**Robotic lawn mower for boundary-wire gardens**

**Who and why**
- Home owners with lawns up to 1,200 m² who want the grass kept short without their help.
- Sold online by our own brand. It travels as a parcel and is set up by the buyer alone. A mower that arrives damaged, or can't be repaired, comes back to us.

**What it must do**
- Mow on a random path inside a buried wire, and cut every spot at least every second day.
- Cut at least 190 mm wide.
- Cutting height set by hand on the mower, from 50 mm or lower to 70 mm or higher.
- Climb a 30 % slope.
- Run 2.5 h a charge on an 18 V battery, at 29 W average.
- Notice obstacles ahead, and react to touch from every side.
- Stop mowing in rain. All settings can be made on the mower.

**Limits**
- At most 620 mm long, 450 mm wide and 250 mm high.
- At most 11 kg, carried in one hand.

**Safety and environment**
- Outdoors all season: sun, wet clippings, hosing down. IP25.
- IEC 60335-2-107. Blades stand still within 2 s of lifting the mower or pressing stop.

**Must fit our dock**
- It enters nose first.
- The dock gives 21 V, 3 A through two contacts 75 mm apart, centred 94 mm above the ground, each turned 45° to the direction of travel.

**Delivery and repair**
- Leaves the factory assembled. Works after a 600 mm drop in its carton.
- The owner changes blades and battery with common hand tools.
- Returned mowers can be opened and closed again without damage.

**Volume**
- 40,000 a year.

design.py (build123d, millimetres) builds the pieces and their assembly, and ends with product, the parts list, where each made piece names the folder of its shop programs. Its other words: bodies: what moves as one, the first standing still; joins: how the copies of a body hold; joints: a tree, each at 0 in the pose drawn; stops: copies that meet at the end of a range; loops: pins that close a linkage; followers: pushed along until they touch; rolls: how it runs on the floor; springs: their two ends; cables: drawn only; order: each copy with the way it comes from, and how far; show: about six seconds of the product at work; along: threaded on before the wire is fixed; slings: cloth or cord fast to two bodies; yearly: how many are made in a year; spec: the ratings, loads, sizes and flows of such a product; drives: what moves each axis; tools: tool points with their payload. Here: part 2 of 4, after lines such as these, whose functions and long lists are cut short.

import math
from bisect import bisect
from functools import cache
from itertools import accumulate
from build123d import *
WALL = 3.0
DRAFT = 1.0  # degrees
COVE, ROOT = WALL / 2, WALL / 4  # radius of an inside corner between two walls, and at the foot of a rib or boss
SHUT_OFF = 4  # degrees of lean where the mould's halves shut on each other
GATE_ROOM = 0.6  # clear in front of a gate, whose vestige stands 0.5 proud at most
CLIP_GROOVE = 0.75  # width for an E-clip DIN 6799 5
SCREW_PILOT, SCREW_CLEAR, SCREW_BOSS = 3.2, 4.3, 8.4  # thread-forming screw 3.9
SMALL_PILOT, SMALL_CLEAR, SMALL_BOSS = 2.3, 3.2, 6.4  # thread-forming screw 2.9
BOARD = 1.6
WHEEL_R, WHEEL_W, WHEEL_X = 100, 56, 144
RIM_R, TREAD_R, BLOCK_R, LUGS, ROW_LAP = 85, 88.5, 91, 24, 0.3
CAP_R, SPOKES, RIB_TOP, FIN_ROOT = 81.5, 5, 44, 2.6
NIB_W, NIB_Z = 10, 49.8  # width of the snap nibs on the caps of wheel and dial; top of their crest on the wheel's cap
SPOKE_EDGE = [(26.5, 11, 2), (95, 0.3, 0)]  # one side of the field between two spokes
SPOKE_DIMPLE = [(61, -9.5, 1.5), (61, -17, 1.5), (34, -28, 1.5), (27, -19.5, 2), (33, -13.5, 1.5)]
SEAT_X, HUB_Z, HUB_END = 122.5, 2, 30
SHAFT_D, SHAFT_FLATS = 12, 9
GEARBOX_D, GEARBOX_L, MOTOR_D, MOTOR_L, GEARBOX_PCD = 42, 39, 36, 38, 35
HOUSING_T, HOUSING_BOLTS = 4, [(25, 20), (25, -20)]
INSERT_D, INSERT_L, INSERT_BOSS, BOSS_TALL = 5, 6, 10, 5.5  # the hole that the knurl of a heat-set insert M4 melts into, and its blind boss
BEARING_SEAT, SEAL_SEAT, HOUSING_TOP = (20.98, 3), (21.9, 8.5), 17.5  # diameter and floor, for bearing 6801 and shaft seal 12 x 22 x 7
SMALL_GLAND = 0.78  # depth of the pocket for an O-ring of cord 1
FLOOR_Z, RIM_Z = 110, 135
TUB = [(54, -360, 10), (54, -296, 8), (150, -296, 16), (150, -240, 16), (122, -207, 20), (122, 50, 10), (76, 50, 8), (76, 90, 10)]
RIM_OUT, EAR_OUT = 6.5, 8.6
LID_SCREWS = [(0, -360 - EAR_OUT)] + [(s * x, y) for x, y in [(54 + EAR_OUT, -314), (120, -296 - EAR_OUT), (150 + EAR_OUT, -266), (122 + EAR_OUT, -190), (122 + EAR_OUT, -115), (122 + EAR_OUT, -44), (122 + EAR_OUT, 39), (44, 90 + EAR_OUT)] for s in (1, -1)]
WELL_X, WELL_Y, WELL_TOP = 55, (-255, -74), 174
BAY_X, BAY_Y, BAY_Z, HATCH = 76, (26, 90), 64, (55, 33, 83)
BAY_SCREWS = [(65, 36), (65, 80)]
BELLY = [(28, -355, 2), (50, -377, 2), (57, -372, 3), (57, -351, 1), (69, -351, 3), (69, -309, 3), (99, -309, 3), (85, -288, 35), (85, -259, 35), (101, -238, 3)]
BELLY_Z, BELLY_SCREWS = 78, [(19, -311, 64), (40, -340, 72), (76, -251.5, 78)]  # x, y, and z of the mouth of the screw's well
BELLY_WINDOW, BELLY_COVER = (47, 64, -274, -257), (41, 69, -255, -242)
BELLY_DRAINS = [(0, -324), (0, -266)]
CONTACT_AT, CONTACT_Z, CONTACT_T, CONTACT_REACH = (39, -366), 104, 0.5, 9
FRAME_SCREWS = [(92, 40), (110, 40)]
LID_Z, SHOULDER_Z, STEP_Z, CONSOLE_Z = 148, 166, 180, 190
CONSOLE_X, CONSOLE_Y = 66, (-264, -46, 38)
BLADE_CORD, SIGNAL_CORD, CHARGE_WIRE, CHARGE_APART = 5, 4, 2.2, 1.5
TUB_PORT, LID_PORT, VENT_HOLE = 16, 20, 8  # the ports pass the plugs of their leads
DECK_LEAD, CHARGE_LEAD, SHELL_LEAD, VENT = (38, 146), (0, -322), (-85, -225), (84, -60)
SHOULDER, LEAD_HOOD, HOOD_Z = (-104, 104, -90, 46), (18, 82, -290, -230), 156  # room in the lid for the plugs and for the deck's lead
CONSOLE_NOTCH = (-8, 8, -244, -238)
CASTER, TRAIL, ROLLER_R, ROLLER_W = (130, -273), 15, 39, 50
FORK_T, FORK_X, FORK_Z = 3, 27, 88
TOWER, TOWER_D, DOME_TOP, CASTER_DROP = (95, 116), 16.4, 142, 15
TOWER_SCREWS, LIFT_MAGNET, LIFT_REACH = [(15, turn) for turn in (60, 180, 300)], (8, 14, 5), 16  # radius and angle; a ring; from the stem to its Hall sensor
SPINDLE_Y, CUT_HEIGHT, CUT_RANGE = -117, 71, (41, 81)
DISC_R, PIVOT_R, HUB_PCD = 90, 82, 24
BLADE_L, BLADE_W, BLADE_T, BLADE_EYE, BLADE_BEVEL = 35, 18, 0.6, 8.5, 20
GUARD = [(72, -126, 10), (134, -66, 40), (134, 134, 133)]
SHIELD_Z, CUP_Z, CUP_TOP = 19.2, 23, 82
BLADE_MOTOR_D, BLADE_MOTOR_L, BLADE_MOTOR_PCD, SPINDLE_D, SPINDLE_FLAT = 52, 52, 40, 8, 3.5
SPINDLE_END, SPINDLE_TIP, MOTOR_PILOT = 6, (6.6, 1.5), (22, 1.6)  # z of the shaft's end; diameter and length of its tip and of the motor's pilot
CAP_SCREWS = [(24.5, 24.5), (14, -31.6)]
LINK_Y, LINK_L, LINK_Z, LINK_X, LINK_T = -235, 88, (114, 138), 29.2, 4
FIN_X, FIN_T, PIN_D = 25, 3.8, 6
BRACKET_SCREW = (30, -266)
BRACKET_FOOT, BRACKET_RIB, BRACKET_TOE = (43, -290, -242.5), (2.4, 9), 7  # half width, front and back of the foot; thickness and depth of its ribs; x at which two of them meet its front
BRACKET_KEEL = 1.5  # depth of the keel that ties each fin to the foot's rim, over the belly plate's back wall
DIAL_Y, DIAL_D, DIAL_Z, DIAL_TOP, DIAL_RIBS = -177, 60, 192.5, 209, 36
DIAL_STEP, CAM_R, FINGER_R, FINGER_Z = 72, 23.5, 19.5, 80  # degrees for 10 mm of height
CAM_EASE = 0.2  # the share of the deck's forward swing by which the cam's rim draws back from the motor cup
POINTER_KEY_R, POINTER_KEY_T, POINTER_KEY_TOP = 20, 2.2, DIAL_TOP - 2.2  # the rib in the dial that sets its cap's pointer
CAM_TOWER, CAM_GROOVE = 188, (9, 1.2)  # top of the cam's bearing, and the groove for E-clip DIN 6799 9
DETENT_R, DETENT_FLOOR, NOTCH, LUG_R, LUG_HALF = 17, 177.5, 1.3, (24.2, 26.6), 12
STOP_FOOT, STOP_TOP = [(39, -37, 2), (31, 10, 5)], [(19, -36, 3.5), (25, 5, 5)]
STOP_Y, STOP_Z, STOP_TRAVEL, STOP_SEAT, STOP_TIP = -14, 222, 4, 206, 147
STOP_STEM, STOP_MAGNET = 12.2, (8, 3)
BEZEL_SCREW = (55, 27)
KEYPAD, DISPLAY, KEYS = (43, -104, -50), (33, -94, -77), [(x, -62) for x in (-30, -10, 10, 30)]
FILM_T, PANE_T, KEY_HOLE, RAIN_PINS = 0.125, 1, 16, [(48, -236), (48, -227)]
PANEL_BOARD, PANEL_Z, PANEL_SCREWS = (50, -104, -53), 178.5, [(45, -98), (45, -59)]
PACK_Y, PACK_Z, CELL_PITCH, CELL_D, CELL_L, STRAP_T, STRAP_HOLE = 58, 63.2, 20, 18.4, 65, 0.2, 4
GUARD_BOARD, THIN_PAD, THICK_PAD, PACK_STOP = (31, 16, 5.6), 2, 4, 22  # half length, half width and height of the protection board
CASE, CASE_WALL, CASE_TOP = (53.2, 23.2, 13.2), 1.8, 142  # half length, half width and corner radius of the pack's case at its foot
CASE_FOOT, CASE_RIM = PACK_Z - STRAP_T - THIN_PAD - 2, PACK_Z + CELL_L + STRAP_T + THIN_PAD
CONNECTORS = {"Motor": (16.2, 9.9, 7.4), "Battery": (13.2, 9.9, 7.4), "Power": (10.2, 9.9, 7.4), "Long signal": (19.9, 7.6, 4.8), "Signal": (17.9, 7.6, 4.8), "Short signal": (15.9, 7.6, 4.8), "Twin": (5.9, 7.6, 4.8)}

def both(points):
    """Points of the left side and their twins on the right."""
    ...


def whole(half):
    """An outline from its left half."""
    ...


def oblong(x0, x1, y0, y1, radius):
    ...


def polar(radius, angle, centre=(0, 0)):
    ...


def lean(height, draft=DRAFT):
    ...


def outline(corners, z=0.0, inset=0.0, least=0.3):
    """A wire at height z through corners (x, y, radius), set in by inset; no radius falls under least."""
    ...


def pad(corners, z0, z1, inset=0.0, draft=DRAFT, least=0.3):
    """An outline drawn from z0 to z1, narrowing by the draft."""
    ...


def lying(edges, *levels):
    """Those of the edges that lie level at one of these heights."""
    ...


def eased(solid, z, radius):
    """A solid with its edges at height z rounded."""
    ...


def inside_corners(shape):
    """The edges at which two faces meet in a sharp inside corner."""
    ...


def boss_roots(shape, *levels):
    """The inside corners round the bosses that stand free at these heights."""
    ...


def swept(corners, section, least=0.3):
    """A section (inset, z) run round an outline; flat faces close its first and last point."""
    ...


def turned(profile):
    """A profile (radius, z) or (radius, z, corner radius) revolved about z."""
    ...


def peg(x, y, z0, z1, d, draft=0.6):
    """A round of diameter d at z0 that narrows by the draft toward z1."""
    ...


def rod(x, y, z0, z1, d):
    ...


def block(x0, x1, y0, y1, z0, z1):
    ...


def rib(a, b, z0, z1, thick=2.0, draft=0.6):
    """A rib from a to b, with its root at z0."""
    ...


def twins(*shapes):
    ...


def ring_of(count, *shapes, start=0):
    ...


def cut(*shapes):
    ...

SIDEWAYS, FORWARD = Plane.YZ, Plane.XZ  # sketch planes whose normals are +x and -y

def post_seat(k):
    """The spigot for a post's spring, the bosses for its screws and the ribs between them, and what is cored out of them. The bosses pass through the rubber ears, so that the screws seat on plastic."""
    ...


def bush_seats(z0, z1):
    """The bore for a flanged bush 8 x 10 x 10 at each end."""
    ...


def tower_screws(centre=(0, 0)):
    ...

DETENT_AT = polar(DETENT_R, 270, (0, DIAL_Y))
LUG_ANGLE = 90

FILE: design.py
def dial_lug():
    """An arc that runs in the dial's groove and ends its travel."""
    wedge = pad([(*polar(radius, LUG_ANGLE + turn), 0) for radius, turn in ((15, -LUG_HALF), (35, -LUG_HALF), (35, LUG_HALF), (15, LUG_HALF))], CONSOLE_Z, DIAL_Z + 6, 0, 0.6)
    return Pos(0, DIAL_Y) * (turned([(LUG_R[0], CONSOLE_Z), (LUG_R[1], CONSOLE_Z), (LUG_R[1] - 0.1, DIAL_Z + 5), (LUG_R[0] + 0.1, DIAL_Z + 5)]) & wedge)


def lid_tiers(inset):
    """The lid's body with its shoulder, the hood for the deck's lead and the stepped console; set in by the wall, the room under them."""
    (front, step, rear), (edge, cove) = CONSOLE_Y, (COVE, COVE + WALL) if inset else (COVE + WALL, COVE)
    tier = lambda corners, top: eased(pad(corners, LID_Z - 1 - inset, top - inset, inset), top - inset, edge)
    with BuildPart() as tiers:
        add(tier(oblong(-CONSOLE_X - 0.6, CONSOLE_X + 0.6, front, rear, 10), CONSOLE_Z))
        cut(pad(oblong(-90, 90, step + 0.2 - inset, 90, 0), STEP_Z - inset, CONSOLE_Z + 1, 0, -DRAFT))
        if inset:  # outside, the step's edge stays square beside the stop button's bezel
            hollow = inside_corners(tiers.part)
            fillet([e for e in tiers.edges() if e.bounding_box().min.Z > STEP_Z - inset - 0.1 and e.bounding_box().min.Y > step - inset - 0.1 and e not in hollow], edge)
        add([eased(pad(whole(TUB), RIM_Z + 1 - inset, LID_Z - inset, inset - 0.3, 2), LID_Z - inset, edge), tier(oblong(*SHOULDER, 10), SHOULDER_Z), tier(oblong(*LEAD_HOOD, 10), HOOD_Z)])
        fillet([e for e in inside_corners(tiers.part) if e.center().Z < SHOULDER_Z + 1], cove)
    return tiers.part


def make_lid():
    ceiling, scale_top, (key_x, *key_y), (pane_x, *pane_y) = CONSOLE_Z - WALL, DIAL_Z - 0.5, KEYPAD, DISPLAY
    with BuildPart() as lid:
        add([pad(whole(TUB), RIM_Z, RIM_Z + WALL, -RIM_OUT, 2), lid_tiers(0)])
        fillet(lying(inside_corners(lid.part), RIM_Z + WALL), COVE)
        add([peg(*at, RIM_Z, RIM_Z + WALL, SCREW_BOSS + 1.6, 2) for at in LID_SCREWS])
        cut(lid_tiers(WALL))
        # console: a seam round the dial's field and a notch before it, the scale with its ticks, the stop lug, and the seats of keypad and pane
        cut(pad(oblong(-43, 43, -230, -132, 22), CONSOLE_Z - 0.6, CONSOLE_Z + 1, 0, -5) - pad(oblong(-43, 43, -230, -132, 22), CONSOLE_Z - 1, CONSOLE_Z + 2, 1.3, 5), pad(oblong(*CONSOLE_NOTCH, 1.5), CONSOLE_Z - 1, CONSOLE_Z + 1, 0, -5))
        add([peg(0, DIAL_Y, CONSOLE_Z - 1, scale_top, 79.5, 25), dial_lug()])
        cut(peg(0, DIAL_Y, ceiling - 1, scale_top - WALL, 72, 25), *[rib(polar(32, a, (0, DIAL_Y)), polar(36.5, a, (0, DIAL_Y)), scale_top + 1, scale_top - 0.5, 1.4, 3) for a in range(270 - 3 * DIAL_STEP, 271 + DIAL_STEP, DIAL_STEP // 2)],
            pad(oblong(-key_x, key_x, *key_y, 5), CONSOLE_Z - FILM_T, CONSOLE_Z + 1, -0.2, -3), pad(oblong(-pane_x - 3, pane_x + 3, pane_y[0] - 3, pane_y[1] + 3, 4), CONSOLE_Z - FILM_T - PANE_T, CONSOLE_Z, -0.1, -3))
        # inside: the ring that closes round the cam bearing's O-ring 19 x 2.5, sockets for the detent and the stop button, stops for the battery, bosses
        add([peg(0, DIAL_Y, scale_top - 1, WELL_TOP + 0.4, 27.6), peg(*DETENT_AT, scale_top - 1, DETENT_FLOOR - 2.5, 11), peg(0, STOP_Y, STEP_Z - 1, STOP_TIP - STOP_TRAVEL - WALL, 17.4), peg(0, STOP_Y, STEP_Z - 1, 193, 17),
             *[peg(*at, ceiling + 1, PANEL_Z + BOARD, SMALL_BOSS) for at in both(PANEL_SCREWS)],
             *twins(rib((PACK_STOP, PACK_Y - 10), (PACK_STOP, PACK_Y + 10), LID_Z - 1, CASE_TOP + 0.3)),
             *[peg(*at, STEP_Z - 1, STEP_Z - 10.5, SMALL_BOSS + 0.4) for at in both([BEZEL_SCREW])], *[peg(*at, ceiling + 1, ceiling - 4, 7) for at in RAIN_PINS]])
        corners = inside_corners(lid.part)
        fillet(lying(corners, STEP_Z - WALL, ceiling) + [e for e in lying(corners, STEP_Z) if not e.is_closed] + [e for e in lying(corners, scale_top - WALL) if e.center().Y > CONSOLE_NOTCH[3] + 1], ROOT)
        gland = turned([(0, WELL_TOP), (12.3, WELL_TOP), (11.62, WELL_TOP + 0.9), (11.59, WELL_TOP + 3.6), (9.75, WELL_TOP + 3.6), (9.9, scale_top + 1), (0, scale_top + 1)])
        cut(Pos(0, DIAL_Y) * gland, peg(*DETENT_AT, DETENT_FLOOR, scale_top + 1, 6.1, -0.6), peg(0, STOP_Y, STOP_TIP - STOP_TRAVEL, 194, STOP_STEM - 0.9, -0.55),
            pad(oblong(-pane_x, pane_x, *pane_y, 2), ceiling - 1, CONSOLE_Z),
            *[peg(*at, PANEL_Z, PANEL_Z + 10, SMALL_PILOT + 0.05) for at in both(PANEL_SCREWS)], *[peg(*at, STEP_Z + 1, STEP_Z - 8.5, SMALL_PILOT + 0.05) for at in both([BEZEL_SCREW])],
            *[rod(*at, ceiling - 1, CONSOLE_Z + 1, KEY_HOLE) for at in KEYS], *[rod(*at, ceiling - 5, CONSOLE_Z + 1, 3.1) for at in RAIN_PINS], *[rod(*at, RIM_Z - 1, RIM_Z + 4, SCREW_CLEAR) for at in LID_SCREWS],
            rod(*SHELL_LEAD, RIM_Z, LID_Z + 1, LID_PORT), rod(*VENT, LID_Z, SHOULDER_Z + 1, VENT_HOLE))
    return lid.part


CONTACT_PLACES = [Pos(side * CONTACT_AT[0], CONTACT_AT[1], CONTACT_Z) * Rot(0, 0, -45 * side) for side in (1, -1)]
CONTACT_SCREW = (CONTACT_PLACES[0] * Pos(0, CONTACT_REACH)).position


def make_belly_plate():
    """The stepped tray between the casters; it carries the charge contacts and the front shell posts. Two windows drain its floor, and a hole each of its sumps."""
    plan, wing = whole(BELLY), [(55.5, -364, 0), (100, -364, 10), (114, -345, 12), (100, -308, 10), (55.5, -308, 0)]
    steps = [(oblong(-60, 60, -348.5, -292, 4), 72), (oblong(-32, 32, -351.5, -298, 10), 64), (oblong(-36, 36, -295.5, -245, 5), 68)]
    solid, cored = post_seat(0)
    with BuildPart() as belly:
        add(pad(plan, FLOOR_Z, BELLY_Z))
        add([pad(corners, BELLY_Z + 1, z, 0, 3) for corners, z in steps])
        fillet(inside_corners(belly.part), COVE)
        add(twins(pad(wing, FLOOR_Z, FLOOR_Z - 12, 0, 2) - eased(pad([(40, -364, 0), *wing[1:4], (40, -308, 0)], FLOOR_Z - WALL, FLOOR_Z - 13, 2.8, -2), FLOOR_Z - WALL, COVE), *solid))
        cut(eased(pad(plan, FLOOR_Z + 1, BELLY_Z + WALL, WALL, least=2), BELLY_Z + WALL, COVE),
            *[eased(pad(corners, BELLY_Z + WALL + 1, z + WALL, WALL - 0.1, 3, least=2), z + WALL, COVE) for corners, z in steps])
        fillet([edge for edge in inside_corners(belly.part) if BELLY_Z + 10 < edge.center().Z < FLOOR_Z - 0.1], ROOT)
        cut(*twins(*cored))
        add(twins(*[peg(x, y, z + 1, FLOOR_Z, 13.6) for x, y, z in BELLY_SCREWS], peg(CONTACT_SCREW.X, CONTACT_SCREW.Y, BELLY_Z + 1, CONTACT_Z, SMALL_BOSS + 0.4)))
        fillet(boss_roots(belly.part, BELLY_Z + WALL, steps[1][1] + WALL), ROOT)
        add(twins(pad(oblong(*BELLY_COVER, 2), BELLY_Z + 1, BELLY_Z - 1, 0, 3)))
        cut(*twins(*[peg(x, y, FLOOR_Z - WALL, z - 1, 8.4, -0.6).fuse(rod(x, y, FLOOR_Z - 4, FLOOR_Z + 1, SCREW_CLEAR)) for x, y, z in BELLY_SCREWS], peg(CONTACT_SCREW.X, CONTACT_SCREW.Y, CONTACT_Z + 1, BELLY_Z + 2, SMALL_PILOT + 0.1),
                   CONTACT_PLACES[0] * pad(oblong(-11.5, 11.5, -3, 5, 0), 0, 8, 0, -3)), pad(oblong(-46, 46, -246, -234, 0), CONTACT_Z, FLOOR_Z + 1, 0, -3))
        cut(*twins(pad(oblong(*BELLY_WINDOW, 1), BELLY_Z + WALL + 1, BELLY_Z - 1, 0, 2)), *[peg(*at, BELLY_Z, 60, 4, 1) for at in BELLY_DRAINS])
    return belly.part


CONTACT_W, CONTACT_DROP, CONTACT_BEND, CONTACT_LEG = 20, 20, 1.5, -1.8


def contact_plan(end):
    return whole([(CONTACT_W / 2, end, 0), (CONTACT_W / 2, 2, 0), (4, CONTACT_REACH + 4.5, 2)])


def make_charge_contact():
    with BuildPart() as contact:
        with BuildSketch(SIDEWAYS):
            add(Face(outline([(CONTACT_REACH + 5, 0, 0), (CONTACT_REACH + 5, CONTACT_T, 0), (CONTACT_LEG, CONTACT_T, CONTACT_BEND + CONTACT_T), (CONTACT_LEG, -CONTACT_DROP, 0),
                              (CONTACT_LEG + CONTACT_T, -CONTACT_DROP, 0), (CONTACT_LEG + CONTACT_T, 0, CONTACT_BEND)])))
        extrude(amount=CONTACT_W / 2, both=True)
        add(pad(contact_plan(-3), -CONTACT_DROP - 1, 2, 0, 0), mode=Mode.INTERSECT)
        cut(rod(0, CONTACT_REACH, -1, 1, SMALL_CLEAR))
    return contact.part


def make_rear_frame():
    """Carries the rear shell posts and ends in the carrying handle."""
    plan = whole([(137, 34.5, 4), (137, 98, 14), (114, 109, 20), (54, 120, 30)])
    room = eased(pad(whole([(137, 20, 0), (137, 98, 14), (114, 109, 20), (54, 120, 30)]), FLOOR_Z - WALL, 60, 3.6, -0.6), FLOOR_Z - WALL, COVE)
    solid, cored = post_seat(1)
    with BuildPart() as frame:
        add(pad(plan, FLOOR_Z, 66, 0, 0.8))
        cut(room, FORWARD * pad(whole([(150, 50, 0), (150, 86, 0), (62, 86, 3), (52, 66, 0), (52, 50, 0)]), -130, 0, 0, 0))
        add(twins(*solid, rib((81, 36), (81, 112), FLOOR_Z - 1, 92, 2.4), rib((81, 51), (135, 51), FLOOR_Z - 1, 96, 2.4)))
        fillet([edge for edge in inside_corners(frame.part) if room.is_inside(edge @ 0.5, 0.01)], ROOT)
        cut(pad(whole([(78.5, 20, 0), (78.5, 92.5, 10), (48, 92.5, 3), (48, 111, 6)]), FLOOR_Z + 1, FLOOR_Z - 4, 0, 2), *twins(*cored, *[rod(*at, FLOOR_Z - 4, FLOOR_Z + 1, SCREW_CLEAR) for at in FRAME_SCREWS]))
    return frame.part


HATCH_PLAN = oblong(-HATCH[0], HATCH[0], *HATCH[1:], 6)
GASKET_T, GASKET_PLANS = 2, [oblong(-HATCH[0] - out, HATCH[0] + out, HATCH[1] - out, HATCH[2] + out, 6 + out) for out in (5, 0.5)]
COVER_T, CASE_PLAN = 3.4, oblong(-CASE[0], CASE[0], -CASE[1], CASE[1], CASE[2])


def make_battery_cover():
    """Its recess locates the foot of the pack's case."""
    with BuildPart() as cover:
        add(pad(oblong(-BAY_X, BAY_X, BAY_Y[0] - 0.5, BAY_Y[1] + 0.5, 8), BAY_Z, BAY_Z - COVER_T, 0, 3))
        add(pad(HATCH_PLAN, BAY_Z - 1, CASE_FOOT - WALL, -2, 3))
        add([rib((x, 52), (x, 81), CASE_FOOT - WALL + 1, CASE_FOOT - WALL - 3, 2.4, 5) for x, in both([(10,), (29,), (48,)])] + [rib((x, 44), (x, 72), BAY_Z - 2, BAY_Z - COVER_T - 4, 2.4, 5) for x in (68, -68)])
        cut(pad(HATCH_PLAN, CASE_FOOT, BAY_Z + 1, HATCH[0] - CASE[0] - 0.3, -10), pad(HATCH_PLAN, BAY_Z - 1.4, BAY_Z + 1, -5.5, -3), *[rod(*at, BAY_Z - 5, BAY_Z + 1, SCREW_CLEAR) for at in both(BAY_SCREWS)])
    return cover.part


def make_battery_gasket():
    """Drawn at its free thickness."""
    with BuildPart() as gasket:
        with BuildSketch():
            add(Face(outline(GASKET_PLANS[0]), [outline(GASKET_PLANS[1])]))
        extrude(amount=GASKET_T, dir=(0, 0, 1))
    return gasket.part


CELLS = [(CELL_PITCH * (k - 2), CELL_PITCH * row) for k in range(5) for row in (-0.5, 0.5)]


def make_cell_holder():
    with BuildPart() as holder:
        add([peg(x, y, 0, 9, CELL_D + 3.6, 1) for x, y in CELLS])
        seat = CELL_D / 2 + 0.06
        cut(*[Pos(x, y) * turned([(0, -1), (seat + 0.1, -1), (seat, 3), (seat, 5.8), (seat + 0.1, 10), (0, 10)]) for x, y in CELLS])
    return holder.part


def make_pack_case():
    """A closed cup that keeps cells and straps from any water in the tub; the origin lies under the pack's middle."""
    with BuildPart() as case:
        add(pad(CASE_PLAN, CASE_FOOT, CASE_RIM, 0, -0.55))
        fillet(lying(case.edges(), CASE_FOOT), CASE_WALL)
        cut(eased(pad(CASE_PLAN, CASE_FOOT + 2, CASE_RIM + 1, CASE_WALL, -0.55), CASE_FOOT + 2, CASE_WALL / 2))
    return case.part


def pack_hood(foot, inset):
    """Its end wall leans further than its sides, since the mould shuts on it through the notch."""
    (long, wide, corner), top = CASE, CASE_TOP - inset
    end = lambda z: GUARD_BOARD[0] + 1.4 + CASE_WALL + lean(CASE_TOP - z, SHUT_OFF - 2)
    section = lambda z: outline([(end(z), -wide, 4.2), (end(z), wide, 4.2), (-long, wide, corner), (-long, -wide, corner)], z, 0.6 + inset + lean(z - CASE_RIM, 2))
    return eased(Solid.make_loft([section(foot), section(top)], ruled=True), top, 1.5 * CASE_WALL - inset)


def make_pack_lid():
    """Its hood covers the protection board, with a notch for the plug."""
    flare, notch = -lean(CASE_RIM - CASE_FOOT, 0.55), CONNECTORS["Battery"][0] / 2 - 1
    with BuildPart() as lid:
        add([pad(CASE_PLAN, CASE_RIM, CASE_RIM + CASE_WALL, flare), pack_hood(CASE_RIM + 1, 0)])
        fillet(inside_corners(lid.part), CASE_WALL / 2)
        add(pad(CASE_PLAN, CASE_RIM + 1, CASE_RIM - 1.8, flare + CASE_WALL + 0.02, 2) - pad(CASE_PLAN, CASE_RIM, CASE_RIM - 3, flare + CASE_WALL + 1.1, -2))  # the lip that is welded into the case
        cut(pack_hood(CASE_RIM - 0.5, CASE_WALL), pad(oblong(GUARD_BOARD[0] - 4.6, GUARD_BOARD[0] + 6, -notch, notch, 0.5), CASE_RIM + CASE_WALL, CASE_TOP + 1, 0, -SHUT_OFF))
    return lid.part


def strap_plan(columns):
    return oblong(-CELL_PITCH * (columns - 1) / 2 - 5, CELL_PITCH * (columns - 1) / 2 + 5, -CELL_PITCH / 2 - 5, CELL_PITCH / 2 + 5, 3)


def cell_strap(columns):
    with BuildPart() as strap:
        add(pad(strap_plan(columns), 0, STRAP_T, 0, 0))
        cut(rod(0, 0, -1, 1, STRAP_HOLE))
    return strap.part


def make_link_strap():
    return cell_strap(2)


def make_end_strap():
    return cell_strap(1)


PAD_PLANS = {THIN_PAD: oblong(-45, 45, -16, 16, 4), THICK_PAD: oblong(-19, 19, -11, 11, 4)}


def foam_pad(thick):
    with BuildPart() as foam:
        add(pad(PAD_PLANS[thick], 0, thick, 0, 0))
    return foam.part


def make_thin_pad():
    return foam_pad(THIN_PAD)


def make_thick_pad():
    """Drawn at its free thickness; the lid squeezes it by 1 mm."""
    return foam_pad(THICK_PAD)

# ---- Wheels; z runs outward from the wheel's inner face

def housing_blank():
    (bearing, low), (seal, high) = BEARING_SEAT, SEAL_SEAT
    with BuildPart() as housing:
        add(pad(oblong(-32.5, 32.5, -27.5, 27.5, 7.5), 0, HOUSING_T, 0, 2))
        add([peg(0, 0, 1, HOUSING_TOP, 28.4, 1), *[peg(x, y, 1, BOSS_TALL + HOUSING_T, INSERT_BOSS + 4.2, 1) for x, y in both(HOUSING_BOLTS)], *ring_of(4, rib((13, 0), (26, 0), 1, 9, 2.4, 2))])
        # the seats, with stock for boring; the groove for O-ring 46 x 2; a cup over each of the tub's bosses; a pocket for O-ring 3.5 x 1 round each of the gearbox's screws
        cut(turned([(0, -1), (8.6, -1), (8.6, low), (bearing / 2 - 0.25, low), (bearing / 2 - 0.18, high), (seal / 2 - 0.25, high), (seal / 2 - 0.15, HOUSING_TOP - 1.1), (11.4, HOUSING_TOP), (11.4, 18), (0, 18)]),
            turned([(22.6, -1), (25.5, -1), (25.4, 1.55), (22.7, 1.55)]), *[peg(x, y, -1, BOSS_TALL, INSERT_BOSS + 0.4, 1).fuse(rod(x, y, 1, 12, 4.5)) for x, y in both(HOUSING_BOLTS)],
            *ring_of(4, rod(GEARBOX_PCD / 2, 0, -1, 5, 3.3).fuse(rod(GEARBOX_PCD / 2, 0, -1, SMALL_GLAND, 5.8)), start=45))
    return housing.part


def make_motor_housing():
    with BuildPart() as housing:
        add(housing_blank())
        cut(*[rod(0, 0, floor, HOUSING_TOP + 1, d) for d, floor in (BEARING_SEAT, SEAL_SEAT)])
    return housing.part


def rim_radius(z):
    return RIM_R + lean(WHEEL_W / 2, 0.6) - lean(z, 0.6)


def flatted(z0, z1, d, across, draft=0.0):
    """A round with two flats, narrowing by the draft toward z1."""
    return peg(0, 0, z0, z1, d, draft) & pad(oblong(-across / 2, across / 2, -d, d, 0), z0, z1, 0, draft)


WHEEL_BORE = (SHAFT_D + 0.1, SHAFT_FLATS + 0.1)


def wheel_blank():
    with BuildPart() as wheel:
        # rim, dished web and hub; the bead inside the rim holds the cap
        add(turned([(0, HUB_Z), (14, HUB_Z), (30, 7, 6), (82.1, 7, COVE), (82.3, 0), (rim_radius(0), 0), (rim_radius(WHEEL_W), WHEEL_W), (82.5, WHEEL_W), (82.4, 53.4), (81.7, 51.6), (81.7, 50.5), (82.4, 50.5),
                    (82, 10.3, 2), (29, 10.3, 6), (13.5, HUB_Z + 3.4, 6), (9.3, HUB_Z + 3.4, 2), (9, HUB_END), (0, HUB_END)]))
        fin = FORWARD * pad([(8.5, 3.5, 0), (14, 3.5, 0), (30, 8.5, 0), (83, 8.5, 0), (83, RIB_TOP, 0), (72, RIB_TOP, 0), (55, HUB_END - 1, 0), (8.5, HUB_END - 1, 0)], -5, 5, 0, 0)
        add(ring_of(2 * SPOKES, fin & rib((0, 0), (90, 0), 3, 50, FIN_ROOT)))
        fillet([edge for edge in inside_corners(wheel.part) if edge.center().Z < HUB_END - 1.5], FIN_ROOT / 2)
        cut(flatted(0, HUB_END + 1, WHEEL_BORE[0] - 0.3, WHEEL_BORE[1] - 0.3, 0.6))
    return wheel.part


def make_wheel():
    with BuildPart() as wheel:
        add(wheel_blank())
        cut(flatted(0, HUB_END + 1, *WHEEL_BORE))
    return wheel.part


def make_tread():
    """Three rows of lugs, each with a low block behind it; the middle row is half a pitch ahead."""
    pitch, row = 360 / LUGS, WHEEL_W / 3
    lug = [(TREAD_R - 1, -4.5, 0), (WHEEL_R, -1, 0), (WHEEL_R, 1, 0), (BLOCK_R, 3.5, 0), (*polar(BLOCK_R, pitch / 3), 0), (*polar(TREAD_R - 1, pitch / 3 + 1.2), 0)]
    with BuildPart() as tread:
        add(turned([(rim_radius(0), 0), (TREAD_R, 0), (TREAD_R, WHEEL_W), (rim_radius(WHEEL_W), WHEEL_W)]))
        shoulders = FORWARD * pad([(80, 0, 0), (BLOCK_R + 1, 0, 0), (WHEEL_R - 2.5, 1.4, 0), (WHEEL_R + 1, 6, 0), (WHEEL_R + 1, WHEEL_W - 6, 0),
                                   (WHEEL_R - 2.5, WHEEL_W - 1.4, 0), (BLOCK_R + 1, WHEEL_W, 0), (80, WHEEL_W, 0)], -20, 20, 0, 0)
        add(ring_of(LUGS, *[Rot(0, 0, pitch / 2 * (k != 1)) * (pad(lug, k * row - ROW_LAP, (k + 1) * row + ROW_LAP, 0, 0) & shoulders) for k in range(3)]))
    return tread.part


def spoke_pocket(z, inset):
    sector = 360 / SPOKES
    turn = lambda p: (*polar(math.hypot(*p[:2]), sector - math.degrees(math.atan2(p[1], p[0]))), p[2])
    corners = [*SPOKE_EDGE, (*polar(125, sector / 2), 0), *map(turn, SPOKE_EDGE[::-1])]
    return pad(corners, z, 62, inset, -14) & peg(0, 0, z - 1, 63, 2 * (73.5 - inset), -14)


def make_wheel_cap():
    face, floor, deep, wall = WHEEL_W, WHEEL_W - 5, WHEEL_W - 9, 2.4
    with BuildPart() as cap:
        add(turned([(0, RIB_TOP), (CAP_R - 0.7, RIB_TOP), (CAP_R - 0.1, NIB_Z), (CAP_R - 0.2, face - 1), (CAP_R - 0.7, face - 0.5), (74, face - 0.5), (30, face + 2), (0, face + 2.4)]))
        # from behind: the room under the fields with a channel inside the rim, and the hollow of the star
        cut(turned([(0, RIB_TOP - 1), (CAP_R - 2.5, RIB_TOP - 1), (CAP_R - 2.7, face - 0.5 - wall, wall / 2), (76.2, face - 0.5 - wall, wall / 2), (75.1, floor - wall), (0, floor - wall)]))
        add(ring_of(SPOKES, pad(SPOKE_DIMPLE, deep - wall, floor - 1, -1.2, -25)))
        fillet(lying(inside_corners(cap.part), floor - wall), wall / 2)
        dome = turned([(0, floor - wall - 0.3), (72.5, floor - wall - 0.3), (71.5, face - 0.4 - wall), (30, face + 2 - wall, 60), (0, face + 2.4 - wall)])
        cut(dome.cut(*ring_of(SPOKES, spoke_pocket(floor - wall - 1, -1.35))))
        fillet([edge for edge in inside_corners(cap.part) if edge.center().Z > floor + 1 and edge.geom_type != GeomType.CIRCLE], wall / 2)
        cut(*ring_of(SPOKES, eased(spoke_pocket(floor, 0.4), floor, wall / 2).fuse(eased(pad(SPOKE_DIMPLE, deep, floor + 0.3, 0.2, -25), deep, wall / 2))))
        # a nib between each two spokes, ramped both ways, over which the wheel's rim springs
        bead = turned([(CAP_R - 0.85, NIB_Z - 2.6), (CAP_R + 0.65, NIB_Z - 0.4), (CAP_R + 0.65, NIB_Z), (CAP_R - 0.85, NIB_Z + 2)])
        add(ring_of(SPOKES, bead & rib((0, 0), (RIM_R, 0), RIB_TOP, face, NIB_W, 0), start=180 / SPOKES))
    return cap.part


# ---- Casters

def make_caster_housing():
    """Carries the stem's two bushes, and is screwed under the tub's closed dome; the origin is on the swivel's axis, on the ground."""
    under = FLOOR_Z - WALL
    with BuildPart() as housing:
        add(pad([(*polar(radius + 10, turn), 5) for radius, turn in TOWER_SCREWS], FLOOR_Z, under, 0, 2))
        add([peg(0, 0, FLOOR_Z - 1, z, TOWER_D) for z in TOWER] + [rib(polar(7, turn + 60), polar(11.5, turn + 60), under + 1, TOWER[0] + 3) for _, turn in TOWER_SCREWS])
        cut(bush_seats(*TOWER), *[rod(*at, under - 1, FLOOR_Z + 1, SCREW_CLEAR) for at in tower_screws()])
    return housing.part


ROLLER_SPLIT, ROLLER_EDGE, ROLLER_HUB = 13, 12, (-25.7, 11.7)


def make_roller():
    """z runs along the axle, outward from the roller's middle."""
    inner, (near, far) = -ROLLER_W / 2, ROLLER_HUB
    with BuildPart() as roller:
        add(turned([(0, near), (7.5, near), (8, inner), (ROLLER_R - 0.6, inner, ROLLER_EDGE), (ROLLER_R, ROLLER_SPLIT), (ROLLER_R - 3.04, ROLLER_SPLIT), (ROLLER_R - 3.12, ROLLER_SPLIT - 4), (ROLLER_R - 3.6, inner + 3, ROLLER_EDGE - 3),
                    (7.9, inner + 3), (7.5, far), (0, far)]))
        cut(bush_seats(near, far))
        envelope = turned([(6.5, inner + 1.5), (ROLLER_R - 2, inner + 1.5, ROLLER_EDGE - 1.5), (ROLLER_R - 1.6, ROLLER_SPLIT - 5), (6.5, ROLLER_SPLIT - 5)])
        add(ring_of(6, rib((0, 0), (45, 0), inner, ROLLER_SPLIT, 2.2) & envelope))
    return roller.part


def make_roller_cap():
    outer = ROLLER_W / 2
    with BuildPart() as cap:
        add(turned([(0, outer + 1.5), (ROLLER_R - 0.3, outer, ROLLER_EDGE - 1.2), (ROLLER_R, ROLLER_SPLIT), (ROLLER_R - 3, ROLLER_SPLIT), (ROLLER_R - 3.06, ROLLER_SPLIT - 3), (ROLLER_R - 3.4, ROLLER_SPLIT - 3.8), (ROLLER_R - 4.8, ROLLER_SPLIT - 3.8),
                    (ROLLER_R - 5.1, outer - 2.8, ROLLER_EDGE - 5), (0, outer - 1.4)]))
    return cap.part


FORK_W, FORK_NOSE, FORK_HOLE = 24, 8, 6.2
FORK_LEG = [(FORK_W / 2, FORK_Z - 10, 0), (TRAIL + 11, ROLLER_R, 0), (TRAIL + 11, ROLLER_R - 12, 8), (TRAIL - 11, ROLLER_R - 12, 8), (-FORK_W / 2, FORK_Z - 10, 0)]  # (y, z, radius)


def make_fork(side):
    """Carries the roller from its inner side; the origin is on the swivel's axis, on the ground."""
    top, back = FORK_Z + FORK_T, -FORK_X - FORK_T
    with BuildPart() as fork:
        with BuildSketch(FORWARD):
            add(Face(outline([(15, FORK_Z, 0), (15, top, 0), (back, top, 2 * FORK_T), (back, 20, 0), (-FORK_X, 20, 0), (-FORK_X, FORK_Z, FORK_T)])))
        extrude(amount=40, both=True)
        add(SIDEWAYS * pad([(FORK_W / 2, 100, 0), *FORK_LEG, (-FORK_W / 2, 100, 0)], -40, 40, 0, 0), mode=Mode.INTERSECT)
        cut(block(-1, 20, -20, 20, 80, 100) - pad(oblong(-20, FORK_W / 2, -FORK_W / 2, FORK_W / 2, FORK_NOSE), 70, 110, 0, 0), rod(0, 0, 80, 100, FORK_HOLE), SIDEWAYS * rod(TRAIL, ROLLER_R, -40, 0, FORK_HOLE))
        if side < 0:
            mirror(about=Plane.YZ, mode=Mode.REPLACE)
    return fork.part


def make_left_fork():
    return make_fork(1)


def make_right_fork():
    return make_fork(-1)


# the stem runs 0.3 free in its pressed-in bushes, so that the caster falls by its own weight, wet or dirty
STEM_D, STEM_NECK, STEM_FOOT, STEM_CLIP = 7.75, 6.1, FORK_Z - 9, TOWER[1] + 1 + CASTER_DROP
STEM_TOP, STEM_THREAD = STEM_CLIP + LIFT_MAGNET[2] + 1.4, FORK_Z + 0.4
STEM_GROOVE, STEM_HEX = (7, 0.94), 13  # for E-clip DIN 6799 7, and for the spanner that holds the stem against its nut


def stem_profile(thread):
    seat, collar = FORK_Z + FORK_T, STEM_HEX / math.sqrt(3)
    return [(0, STEM_FOOT), (thread / 2 - 0.5, STEM_FOOT), (thread / 2, STEM_FOOT + 0.5), (thread / 2, STEM_THREAD + 1.1), (STEM_NECK / 2, STEM_THREAD + 1.3), (STEM_NECK / 2, seat), (collar, seat), (collar, TOWER[0] - 1), (STEM_D / 2, TOWER[0] - 1),
            (STEM_D / 2, STEM_TOP - 0.5), (STEM_D / 2 - 0.5, STEM_TOP), (0, STEM_TOP)]


def make_caster_stem():
    with BuildPart() as stem:
        add(turned(stem_profile(6)))
        with BuildSketch():
            RegularPolygon(STEM_HEX / 2, 6, major_radius=False)
        extrude(amount=STEM_TOP, mode=Mode.INTERSECT)
        cut(turned(oblong(STEM_GROOVE[0] / 2, STEM_D, STEM_CLIP, STEM_CLIP + STEM_GROOVE[1], 0)))
    return stem.part


# ---- Cutting deck

MOTOR_SCREWS = [polar(BLADE_MOTOR_PCD / 2, a) for a in range(45, 360, 90)]
CUP_PIN_Y = LINK_Y + LINK_L - SPINDLE_Y
CUP_LEAD_Z, MOTOR_FACE = CUP_TOP - 8, CUP_Z + WALL


def make_shield():
    """The dished shield, open at the front, and the guard rail that runs on round the back."""
    with BuildPart() as shield:
        add(swept(whole(GUARD), [(16, CUP_Z), (8, -7), (7.8, -10), (2.8, -10), (2.6, -7), (0, -7), (0.03, -10), (1.2, -13), (10.2, -13), (11.2, -7), (18.6, SHIELD_Z)], least=6))
        fillet(lying(shield.edges(), CUP_Z), COVE + WALL)
        fillet(lying(inside_corners(shield.part), SHIELD_Z, -10), COVE)
        cut(SIDEWAYS * pad([(-140, -20, 0), (-58, -20, 0), (-84, SHIELD_Z - 1, 0), (-140, SHIELD_Z - 1, 0)], -150, 150, 0, 0),
            *twins(pad(oblong(30, 150, 85, 150, 0), -6, 30, 0, -2)))
        add([peg(0, 0, CUP_Z - 1, CUP_Z + 3, 66, 2) - peg(0, 0, CUP_Z - 2, CUP_Z + 4, 60.8, -2), *ring_of(8, rib((32, 0), (85, 0), CUP_Z - 1, CUP_Z + 2), start=22.5)])
        cut(turned([(0, 15), (13.8, 15), (13.8, CUP_Z - ROOT), (14.8 + ROOT, CUP_Z + 1), (0, CUP_Z + 1)]), *[rod(*at, 15, 30, 4.5) for at in MOTOR_SCREWS])
    return shield.part


def pin_cores(side, y, heights, d=PIN_D - 0.06):
    """Side cores for the holes of link pins."""
    cores = [SIDEWAYS * rod(y, z, 23, 36, d).fuse(pad(oblong(y - 4, y + 4, z - 4, z + 4, 0), 36, 90, 0, -1)) for z in heights]
    return cores if side > 0 else [core.mirror(Plane.YZ) for core in cores]


def cup_cores(side):
    return pin_cores(side, CUP_PIN_Y, [z - CUT_HEIGHT for z in LINK_Z])


NOTCH_WIDTH, NOTCH_X = (8, 13), (27.5, 30.3, 32.3, 35)  # the notch for the motor's lead and the slot for its grommet's tongue


def notch_plan(width, top=CUP_TOP - CUP_LEAD_Z):
    """A U round the lead, open at the top."""
    return whole([(width / 2 + lean(top + width / 2, 2), top, 0), (width / 2, -width / 2, width / 2 - 0.2)])


def cup_blank():
    (narrow, wide), (_, near, far, outside) = NOTCH_WIDTH, NOTCH_X
    seal_floor, pilot_floor, lead = MOTOR_FACE - MOTOR_PILOT[1] - 7.2, MOTOR_FACE - MOTOR_PILOT[1] - 0.2, Pos(0, 0, CUP_LEAD_Z) * Location(SIDEWAYS)
    with BuildPart() as cup:
        add(turned([(0, 16), (13.4, 16), (13.6, CUP_Z, ROOT), (30, CUP_Z), (31, CUP_TOP), (0, CUP_TOP)]))
        add(twins(pad(oblong(FIN_X, FIN_X + FIN_T, CUP_PIN_Y - 7.5, -5, 1), CUP_TOP, LINK_Z[0] - CUT_HEIGHT - 8, 0, 0.5), *[peg(*at, CUP_TOP, CUP_TOP - 10, SMALL_BOSS + 0.4).fuse(rib((at[0] * 0.85, at[1] * 0.85), at, CUP_TOP, CUP_TOP - 10, 4)) for at in CAP_SCREWS]))
        fillet([edge for edge in inside_corners(cup.part) if edge.length > 40 and abs(edge.center().X) < FIN_X + 1], ROOT)
        add(pad(oblong(26, outside, -9, 9, 1.5), CUP_TOP, CUP_LEAD_Z - 8.5, 0, SHUT_OFF))
        # the seats of shaft seal 8 x 22 x 7 and of the motor's pilot, the step for O-ring 55 x 1.5, and a pocket for O-ring 5 x 1 round each of the motor's screws
        cut(turned([(0, 15), (5, 15), (5, seal_floor), (10.95, seal_floor), (10.95, pilot_floor), (MOTOR_PILOT[0] / 2 + 0.04, pilot_floor + 0.1), (MOTOR_PILOT[0] / 2 + 0.04, MOTOR_FACE - 0.5), (11.5, MOTOR_FACE), (26.8, MOTOR_FACE, 1.2),
                    (27.5, CUP_TOP - 1.2), (29.3, CUP_TOP - 1.2), (29.4, CUP_TOP + 1), (0, CUP_TOP + 1)]),
            *[rod(*at, 20, 30, 4.5).fuse(rod(*at, MOTOR_FACE - SMALL_GLAND, 30, 7.4)) for at in MOTOR_SCREWS], *[peg(*at, CUP_TOP + 1, CUP_TOP - 11, SMALL_PILOT + 0.1) for at in both(CAP_SCREWS)])
        # the motor goes in with its lead on, which drops into the notch
        cut(lead * pad(notch_plan(narrow, 10), 25, outside + 1, 0, 0), (lead * pad(notch_plan(wide, 10), near - 1, far + 1, 0, 0)) & pad(oblong(near - 0.1, far + 0.1, -10, 10, 0), CUP_TOP + 1, CUP_LEAD_Z - 8, 0, 0.6))
    return cup.part


def make_cup_grommet():
    """Slides into the cup's notch, and carries the seat of the cap's O-ring across it. Drawn at its free size, with z along the lead."""
    (narrow, wide), (inner, near, far, _), top = NOTCH_WIDTH, NOTCH_X, CUP_TOP - CUP_LEAD_Z
    with BuildPart() as grommet:
        add([pad(notch_plan(wide), near, far, 0, 0), pad(notch_plan(narrow + 0.8), near, inner, 0, 0), pad(notch_plan(narrow + 0.8), far, far + 1.4, 0, 0)])
        cut(block(-8, 8, top - 1.2, top + 1, inner - 1, 29.3), rod(0, 0, inner - 1, far + 2, BLADE_CORD))
    return grommet.part


def make_motor_cup():
    with BuildPart() as cup:
        add(cup_blank())
        cut(*cup_cores(1), *cup_cores(-1))
    return cup.part


FINGER_Y, CAP_RIB = DIAL_Y + FINGER_R - SPINDLE_Y, CUP_TOP + 6


def make_cup_cap():
    """Closes the motor cup; the deck hangs on the height cam by its finger."""
    with BuildPart() as cap:
        with BuildSketch(Plane.XY.offset(CUP_TOP)):
            Circle(31)
            with Locations(*both(CAP_SCREWS)):
                Circle(4.2)
            add([Face(outline(whole([(7, -28, 0), (3.4, FINGER_Y - 3.3, 3)]))), Face(outline(oblong(26, NOTCH_X[3], -9, 9, 1.5)))])
        extrude(amount=WALL, dir=(0, 0, 1))
        add([turned([(25, CUP_TOP - 3), (27, CUP_TOP - 3), (27.3, CUP_TOP + 1), (24.8, CUP_TOP + 1)]), rib((0, FINGER_Y + 4), (0, 10), CUP_TOP + 2, CAP_RIB, 2.4, 2),
             Pos(0, FINGER_Y) * turned([(0, FINGER_Z - 3), (2.96, FINGER_Z - 3, 2.9), (3.05, CUP_TOP + 1), (0, CUP_TOP + 1)])])
        cut(peg(0, FINGER_Y, CUP_TOP + 4, FINGER_Z, 2.4, 2), *[rod(*at, CUP_TOP - 1, CUP_TOP + 4, SMALL_CLEAR) for at in both(CAP_SCREWS)])
    return cap.part


def link_cores(side):
    return [core for y in (0, LINK_L) for core in pin_cores(side, y, [0], PIN_D + 0.2)]


def link_blank():
    """The origin is on the front pivot."""
    with BuildPart() as link:
        add([pad(oblong(LINK_X, LINK_X + LINK_T, -12, LINK_L + 12, 0), 0, z, 0, 0.8) for z in (8, -8)])
        with BuildSketch(SIDEWAYS), Locations((LINK_L / 2, 0)):
            SlotCenterToCenter(LINK_L, 13)
        extrude(amount=50, mode=Mode.INTERSECT)
        mirror(about=Plane.YZ)
        add([shape for z in (1, -1) for shape in (pad(oblong(-30, 30, 10, 27, 0), 0, 1.5 * z, 0, 2), *[rib((-30, y), (30, y), 0, 5.5 * z, 2.4, 1) for y in (13, 24)])])
    return link.part


def make_link():
    with BuildPart() as link:
        add(link_blank())
        cut(*link_cores(1), *link_cores(-1))
    return link.part


def bracket_blank():
    """Its ribbed foot holds the deck level, and so keeps the finger on the cam's ledge."""
    web, tip, fin, outside = LINK_Y - 11.5, LINK_Y + 7.5, FIN_X + FIN_T / 2, FIN_X + FIN_T
    (half, front, back), (thick, deep), sole = BRACKET_FOOT, BRACKET_RIB, FLOOR_Z - WALL
    foot = oblong(-half, half, front, back, 4)
    with BuildPart() as bracket:
        # the foot, and under it a rim and a rib from each fin
        add([pad(foot, sole, FLOOR_Z, 0, 2), pad(foot, sole, sole - deep, 0, 0.6)])
        cut(pad(foot, sole, sole - deep - 1, thick, -0.6))
        add(twins(rib((fin, back - 1), (BRACKET_TOE, front + 1), sole + 1, sole - deep, thick)))
        fillet(inside_corners(bracket.part), ROOT)
        add(pad(whole([(outside, web - WALL, COVE + WALL), (outside, tip, 1), (FIN_X, tip, 1), (FIN_X, web, COVE)]), sole, LINK_Z[1] + 7.5, 0, 0.5))
        add(twins(rib((fin, back - 1), (fin, LINK_Y), sole, sole - BRACKET_KEEL, FIN_T, 2)))
        fillet(lying(inside_corners(bracket.part), FLOOR_Z, sole - BRACKET_KEEL), COVE)
        fillet(lying(inside_corners(bracket.part), sole), ROOT)
        cut(*[rod(*at, FLOOR_Z - 4, FLOOR_Z + 1, SCREW_CLEAR) for at in both([BRACKET_SCREW])])
    return bracket.part


def make_link_bracket():
    with BuildPart() as bracket:
        add(bracket_blank())
        cut(*pin_cores(1, LINK_Y, LINK_Z), *pin_cores(-1, LINK_Y, LINK_Z))
    return bracket.part


PIN_SEAT = LINK_X + LINK_T + 0.15
PIN_GROOVE = FIN_X - 0.15 - PIN_SEAT
PIN_PROFILE = [(0, PIN_GROOVE - 2.6), (PIN_D / 2 - 0.5, PIN_GROOVE - 2.6), (PIN_D / 2, PIN_GROOVE - 2.1), (PIN_D / 2, 0), (5, 0), (5, 1.6), (4.6, 2), (0, 2)]


def make_link_pin():
    with BuildPart() as pin:
        add(turned(PIN_PROFILE))
        cut(turned([(2.5, PIN_GROOVE), (4, PIN_GROOVE), (4, PIN_GROOVE - CLIP_GROOVE), (2.5, PIN_GROOVE - CLIP_GROOVE)]))  # groove for E-clip DIN 6799 5
    return pin.part


HUB_D, HUB_PILOT, HUB_FOOT, HUB_SEAT, HUB_TOP, HUB_CHAMFER = 34, 14, 4, 8, 15, 0.5
HUB_SCREWS = [polar(HUB_PCD / 2, a) for a in (60, 180, 300)]
HUB_DRILL, HUB_HOLE = 6.9, 4.5  # the pilot for the broach, and the hole for the centre screw


def make_disc_hub():
    """Its blind bore takes the torque on a flat, and stops on the end of the motor's shaft."""
    with BuildPart() as hub:
        add(turned([(HUB_HOLE / 2, HUB_FOOT), (HUB_PILOT / 2, HUB_FOOT), (HUB_PILOT / 2, HUB_SEAT), (HUB_D / 2, HUB_SEAT), (HUB_D / 2, HUB_TOP),
                    (SPINDLE_D / 2 + 0.3, HUB_TOP), (HUB_DRILL / 2, HUB_TOP - 0.85), (HUB_DRILL / 2, SPINDLE_END), (HUB_HOLE / 2, SPINDLE_END)]))
        rims = hub.edges().filter_by(GeomType.CIRCLE)
        chamfer([e for e in rims if e.radius == HUB_D / 2 or (e.radius == HUB_PILOT / 2 and e.arc_center.Z == HUB_FOOT)], HUB_CHAMFER)
        cut(*[rod(*at, HUB_SEAT - 0.1, HUB_TOP + 1, 4) for at in HUB_SCREWS], rod(0, 0, SPINDLE_END + SPINDLE_TIP[1], HUB_TOP + 1, SPINDLE_D) - block(SPINDLE_FLAT, 5, -5, 5, 0, 20))
    return hub.part


BLADE_ANGLES, BLADE_SEAT = (90, 210, 330), 1.3
PIVOT_HOLE, PIVOT_HEAD, PIVOT_TOP = 5.6, (8, 0.9), 9  # for a headed heat-set insert M4, on whose head the blade screw's shoulder bears


def make_disc():
    under = BLADE_SEAT - 0.4
    with BuildPart() as disc:
        add(turned([(HUB_PILOT / 2 + 0.05, 5), (26, 5), (27, 4), (65, under), (DISC_R, under), (DISC_R - 0.04, under + 3.4), (65, under + 3.4), (27, 7.2), (26, HUB_SEAT), (HUB_PILOT / 2 + 0.05, HUB_SEAT)]))
        add(ring_of(3, peg(PIVOT_R, 0, 3, PIVOT_TOP, 12, 2), start=90) + ring_of(6, rib((30, 0), (74, 0), 4.2, 8, 2, 2) - turned([(0, 0), (65, 0), (65, 3), (27, 6), (0, 6)]), start=0))
        field = [(66.5, -12, 0), (72, -25, 0), (92, -34, 0), (92, 34, 0), (72, 25, 0), (66.5, 12, 0)]
        pivot = rod(PIVOT_R, 0, 0, PIVOT_TOP + 1, PIVOT_HOLE).fuse(rod(PIVOT_R, 0, 0, BLADE_SEAT + PIVOT_HEAD[1], PIVOT_HEAD[0] + 0.2))
        cut(*ring_of(3, pad(field, BLADE_SEAT, 0, 0, -20), pivot, start=90), *[rod(*at, 4, 9, 4.4) for at in HUB_SCREWS])
    return disc.part


BLADE_PLAN, BLADE_HOLE, BLADE_LAND = oblong(-BLADE_EYE, BLADE_L - BLADE_EYE, -BLADE_W / 2, BLADE_W / 2, 0.5), 6.3, 0.05


def make_blade():
    run = (BLADE_T - BLADE_LAND) / math.tan(math.radians(BLADE_BEVEL))
    with BuildPart() as blade:
        add(pad(BLADE_PLAN, 0, BLADE_T, 0, 0))
        cut(rod(0, 0, -1, 1, BLADE_HOLE), *[SIDEWAYS * pad([(s * BLADE_W / 2, BLADE_LAND, 0), (s * (BLADE_W / 2 + 1), BLADE_LAND, 0), (s * (BLADE_W / 2 + 1), BLADE_T, 0), (s * (BLADE_W / 2 - run), BLADE_T, 0)], -20, 40, 0, 0) for s in (1, -1)])
    return blade.part


BLADE_SCREW_TOP, BLADE_SCREW_HEAD, BLADE_SCREW_KEY, BLADE_SCREW_SOCKET, BLADE_SCREW_THREAD = 10, -3, 3, 2.2, BLADE_SEAT + 1.1


def blade_screw_profile(thread):
    return [(0, BLADE_SCREW_HEAD), (4.2, BLADE_SCREW_HEAD), (5.2, -1.8), (5.2, 0), (3, 0), (3, BLADE_SEAT), (thread / 2, BLADE_SEAT), (thread / 2, BLADE_SCREW_TOP - 0.4), (thread / 2 - 0.4, BLADE_SCREW_TOP), (0, BLADE_SCREW_TOP)]


def make_blade_screw():
    with BuildPart() as screw:
        add(turned(blade_screw_profile(4)))
        with BuildSketch(Plane.XY.offset(BLADE_SCREW_HEAD)):
            RegularPolygon(BLADE_SCREW_KEY / 2, 6, major_radius=False)
        extrude(amount=BLADE_SCREW_SOCKET, mode=Mode.SUBTRACT)
    return screw.part


# ---- Controls; cam, dial and cap are drawn about the dial's axis

DIAL_RANGE = [(height - CUT_HEIGHT) / 10 * DIAL_STEP for height in CUT_RANGE]
LINK_RATIO = round(math.degrees(math.asin((CUT_RANGE[0] - CUT_HEIGHT) / LINK_L)) / DIAL_RANGE[0], 4)  # swing of the links for each degree of the dial
CAM_TOP, DIAL_SEAT, DIAL_KEY = WELL_TOP - WALL - 0.4, DIAL_Z - 1.5, 198.5


def cam_cores(side):
    """One of the two side cores that form the groove for the cam's clip."""
    low, high = CAM_TOWER, CAM_TOWER + CAM_GROOVE[1]
    core = block(0, 9, -8, 8, low, high).fuse(SIDEWAYS * pad(oblong(-8, 8, low - 3, high + 3, 0), 9, 80, 0, -1)) - rod(0, 0, low - 1, high + 1, CAM_GROOVE[0])
    return [Rot(0, 0, 90 - 90 * side) * core]


@cache
def cam_blank():
    """A helical ledge that sets the deck's lower stop; the deck stays free to rise off it."""
    first, last, count = DIAL_RANGE[0] - 14, DIAL_RANGE[1] + 14, 22

    def section(k):
        turn = first + (last - first) * k / count
        reach, rise = polar(LINK_L, LINK_RATIO * turn)
        slope = LINK_RATIO * reach / (FINGER_R + reach - LINK_L)
        ledge = CUT_HEIGHT + rise + FINGER_Z - 0.13 - 2.9 * math.hypot(1, slope)
        tall, tilt = CAM_TOP - 3 - ledge, lean(1, SHUT_OFF) * (1 - 2 * k / count)  # both ends overhang, since the mould shuts on them
        rim = CAM_R - CAM_EASE * (LINK_L - reach)
        at = lambda radius, z: Vector(math.sqrt(radius ** 2 - (z * tilt) ** 2), z * tilt, z)
        wall = lambda radius, *levels: Edge.make_spline([at(radius + lean(tall - z, 0.7), z) for z in levels])
        outer, inner = wall(9.8, COVE, tall / 2, tall), wall(6.8, tall, tall / 2, -3.4)
        foot = Wire.make_polygon([inner @ 1, at(rim, -3.4), at(rim - 0.15, 0), at(9.8 + lean(tall, 0.7) + COVE, 0)], close=False)
        cove = Edge.make_tangent_arc(foot @ 1, (-1, 0, 0), outer @ 0)
        return Rot(0, 0, 90 - turn) * Pos(0, 0, ledge) * Wire([*foot.edges(), cove, outer, Edge.make_line(outer @ 1, inner @ 0), inner])

    with BuildPart() as cam:
        add(Solid.make_loft([section(k) for k in range(count + 1)]))
        add(turned([(0, CAM_TOP - 3.5), (9.5, CAM_TOP - 3.5), (8.9, CAM_TOP), (7.08, CAM_TOP), (6.87, DIAL_SEAT - 0.6), (6.4, DIAL_SEAT - 0.1), (0, DIAL_SEAT - 0.1)]))
        add(flatted(DIAL_SEAT - 2, DIAL_KEY, 10, 8, 0.7))
        cut(peg(0, 0, CAM_TOP - 4, CAM_TOWER - 3, 8.4), peg(0, 0, DIAL_KEY + 1, CAM_TOWER - 4, SCREW_PILOT + 0.1))
    return cam.part


def make_height_cam():
    """It hangs on its bearing by a clip, which carries the deck's weight."""
    with BuildPart() as cam:
        add(cam_blank())
        cut(*cam_cores(1), *cam_cores(-1))
    return cam.part


def make_dial():
    """Notches for the detent and a drain in its floor; the lip at its top holds the cap, and a rib keys it."""
    radius, floor = DIAL_D / 2, DIAL_Z + 3
    clear = LUG_HALF + math.degrees(0.96 / LUG_R[0])  # half the lug and half a rib
    with BuildPart() as dial:
        add(turned([(0, DIAL_SEAT), (9, DIAL_SEAT), (9.2, DIAL_Z), (23.4, DIAL_Z), (23.8, DIAL_TOP - 3), (26.9, DIAL_TOP - 3), (27.4, DIAL_Z), (radius, DIAL_Z), (radius - 0.8, DIAL_TOP - 1.6), (radius - 2.6, DIAL_TOP),
                    (21.6, DIAL_TOP), (21.6, DIAL_TOP - 1), (22, DIAL_TOP - 1.4), (22, DIAL_TOP - 3), (21.2, DIAL_TOP - 3), (20.9, floor), (7.9, floor), (7.7, DIAL_KEY + 3), (0, DIAL_KEY + 3)]))
        add([rib(polar(23, a), polar(28, a), DIAL_TOP - 2, DIAL_Z + 0.5, 2.2) for a in (LUG_ANGLE - DIAL_RANGE[0] + clear, LUG_ANGLE - DIAL_RANGE[1] - clear)])
        add(rib((0, -POINTER_KEY_R), (0, -22.5), floor - 1, POINTER_KEY_TOP, POINTER_KEY_T))
        cut(*ring_of(DIAL_RIBS, peg(radius + 0.55, 0, DIAL_Z - 1, DIAL_TOP + 1, 3.1, -2.8)), flatted(DIAL_SEAT - 2, DIAL_KEY, 10.1, 8.1, 0.7), rod(0, 0, DIAL_Z, DIAL_TOP, SCREW_CLEAR), rod(0, 11.5, DIAL_SEAT, floor + 1, 2.5),
            *ring_of(360 // DIAL_STEP, Pos(DETENT_R, 0) * turned([(0, DIAL_Z - 1), (3.6, DIAL_Z - 1), (1.2, DIAL_Z + NOTCH + 0.1), (0, DIAL_Z + NOTCH + 0.1)]), start=270))
    return dial.part


def make_dial_cap():
    """It is hooked in at its pointer and pressed home at its notch, while the dial springs oval."""
    with BuildPart() as cap:
        add(turned([(0, DIAL_TOP - 2.2), (19.6, DIAL_TOP - 2.4), (19.8, DIAL_TOP - 3), (21.4, DIAL_TOP - 3), (21.52, DIAL_TOP - 2), (21.5, DIAL_TOP), (0, DIAL_TOP + 0.3)]))
        bead = turned([(21.4, DIAL_TOP - 3), (21.96, DIAL_TOP - 2), (21.96, DIAL_TOP - 1.4), (21.4, DIAL_TOP - 0.85)])
        add(bead & rib((0, -23), (0, 23), DIAL_TOP - 4, DIAL_TOP, NIB_W, 0))  # two opposite nibs
        cut(pad([(0, -20, 0), (8, -7, 0), (-8, -7, 0)], DIAL_TOP - 0.3, DIAL_TOP + 1, 0, -5))  # the pointer
        cut(rib((0, 1 - POINTER_KEY_R), (0, -23), DIAL_TOP - 4, POINTER_KEY_TOP + 0.1, POINTER_KEY_T + 0.2, 2))  # a slot for the dial's rib
        cut(block(-2, 2, 20.7, 23, DIAL_TOP - 4, DIAL_TOP + 1))  # a notch to lever it out
        cut(block(21.95 - GATE_ROOM, 23, -8, 8, DIAL_TOP - 4, DIAL_TOP + 1))  # a flat on the rim sinks the gate
    return cap.part


BRIM_TOP = CONSOLE_Z - WALL


def stop_hood(inset, foot):
    tilt = Pos(0, STOP_TOP[0][1], STOP_Z - inset) * Rot(-4, 0, 0) * Pos(0, -STOP_TOP[0][1])
    return Solid.make_loft([outline(whole(STOP_FOOT), foot, inset - 0.2), outline(whole(STOP_FOOT), CONSOLE_Z + 2, inset), tilt * outline(whole(STOP_TOP), 0, inset, 2)], ruled=True)


def make_stop_button():
    """Its stem carries a magnet down a blind well in the lid, to just over the main board."""
    with BuildPart() as button:
        add([stop_hood(0, BRIM_TOP - 1), pad(whole(STOP_FOOT), BRIM_TOP - 2, BRIM_TOP, -3.2, 3)])
        fillet([edge for edge in button.edges() if edge.bounding_box().min.Z > STOP_Z - 5], 2.5)
        room = stop_hood(3.2, BRIM_TOP - 3)
        cut(room.fillet(COVE, room.faces().sort_by()[-1].edges()))
        cut(*[pad(oblong(x - 1, x + 1, -45, STOP_FOOT[0][1] + 1.7, 0), CONSOLE_Z + 3, STOP_Z + 1, 0, -0.6) & FORWARD * pad(whole([(33, CONSOLE_Z, 0), (33, CONSOLE_Z + 4, 0), (15.5, STOP_Z + 2, 0)]), 30, 50, 0, 0) for x in range(-14, 15, 4)])
        add([peg(0, STOP_Y, STOP_Z - 3, STOP_TIP, STOP_STEM, 0.5), *[Pos(0, STOP_Y) * shape for shape in ring_of(4, rib((5, 0), (12, 0), STOP_Z - 3.4, STOP_SEAT), start=45)]])
        cut(rod(0, STOP_Y, STOP_TIP - 1, STOP_TIP + STOP_MAGNET[1], STOP_MAGNET[0] + 0.1).fuse(peg(0, STOP_Y, STOP_TIP + 2, STOP_Z - 5, STOP_MAGNET[0] - 0.7, 0.5)))
    return button.part

def make_stop_bezel():
    plan = oblong(-CONSOLE_X + 1.5, CONSOLE_X - 1.5, CONSOLE_Y[1] + 1, CONSOLE_Y[2] - 1.5, 7)
    with BuildPart() as bezel:
        add(pad(plan, STEP_Z, CONSOLE_Z, 0, 2))
        cut(eased(pad(plan, STEP_Z - 1, BRIM_TOP, 2.5, 2), BRIM_TOP, COVE))
        add([peg(*at, STEP_Z, BRIM_TOP + 1, 10.6, -2) for at in both([BEZEL_SCREW])])
        cut(pad(whole(STOP_FOOT), BRIM_TOP - 1, CONSOLE_Z + 1, -0.6, -1), *[peg(*at, STEP_Z + 2.5, CONSOLE_Z + 1, 6.4, -2).fuse(rod(*at, STEP_Z - 1, STEP_Z + 3, SMALL_CLEAR)) for at in both([BEZEL_SCREW])])
    return bezel.part


KEYPAD_PLAN, WINDOW_PLAN = oblong(-KEYPAD[0], KEYPAD[0], *KEYPAD[1:], 5), oblong(-DISPLAY[0], DISPLAY[0], *DISPLAY[1:], 2)
PANE_PLAN = oblong(-DISPLAY[0] - 3, DISPLAY[0] + 3, DISPLAY[1] - 3, DISPLAY[2] + 3, 4)


def make_keypad():
    with BuildPart() as film:
        add(pad(KEYPAD_PLAN, 0, FILM_T, 0, 0))
        cut(pad(WINDOW_PLAN, -1, 1, 0, 0))
    return film.part


def make_display_pane():
    with BuildPart() as pane:
        add(pad(PANE_PLAN, 0, PANE_T, 0, 0))
    return pane.part


RAIN_PROFILE = [(0, -11), (1.1, -11), (1.5, -10.4), (1.5, 0), (2.6, 0), (2.6, 0.8), (2.1, 1.3), (0, 1.3)]
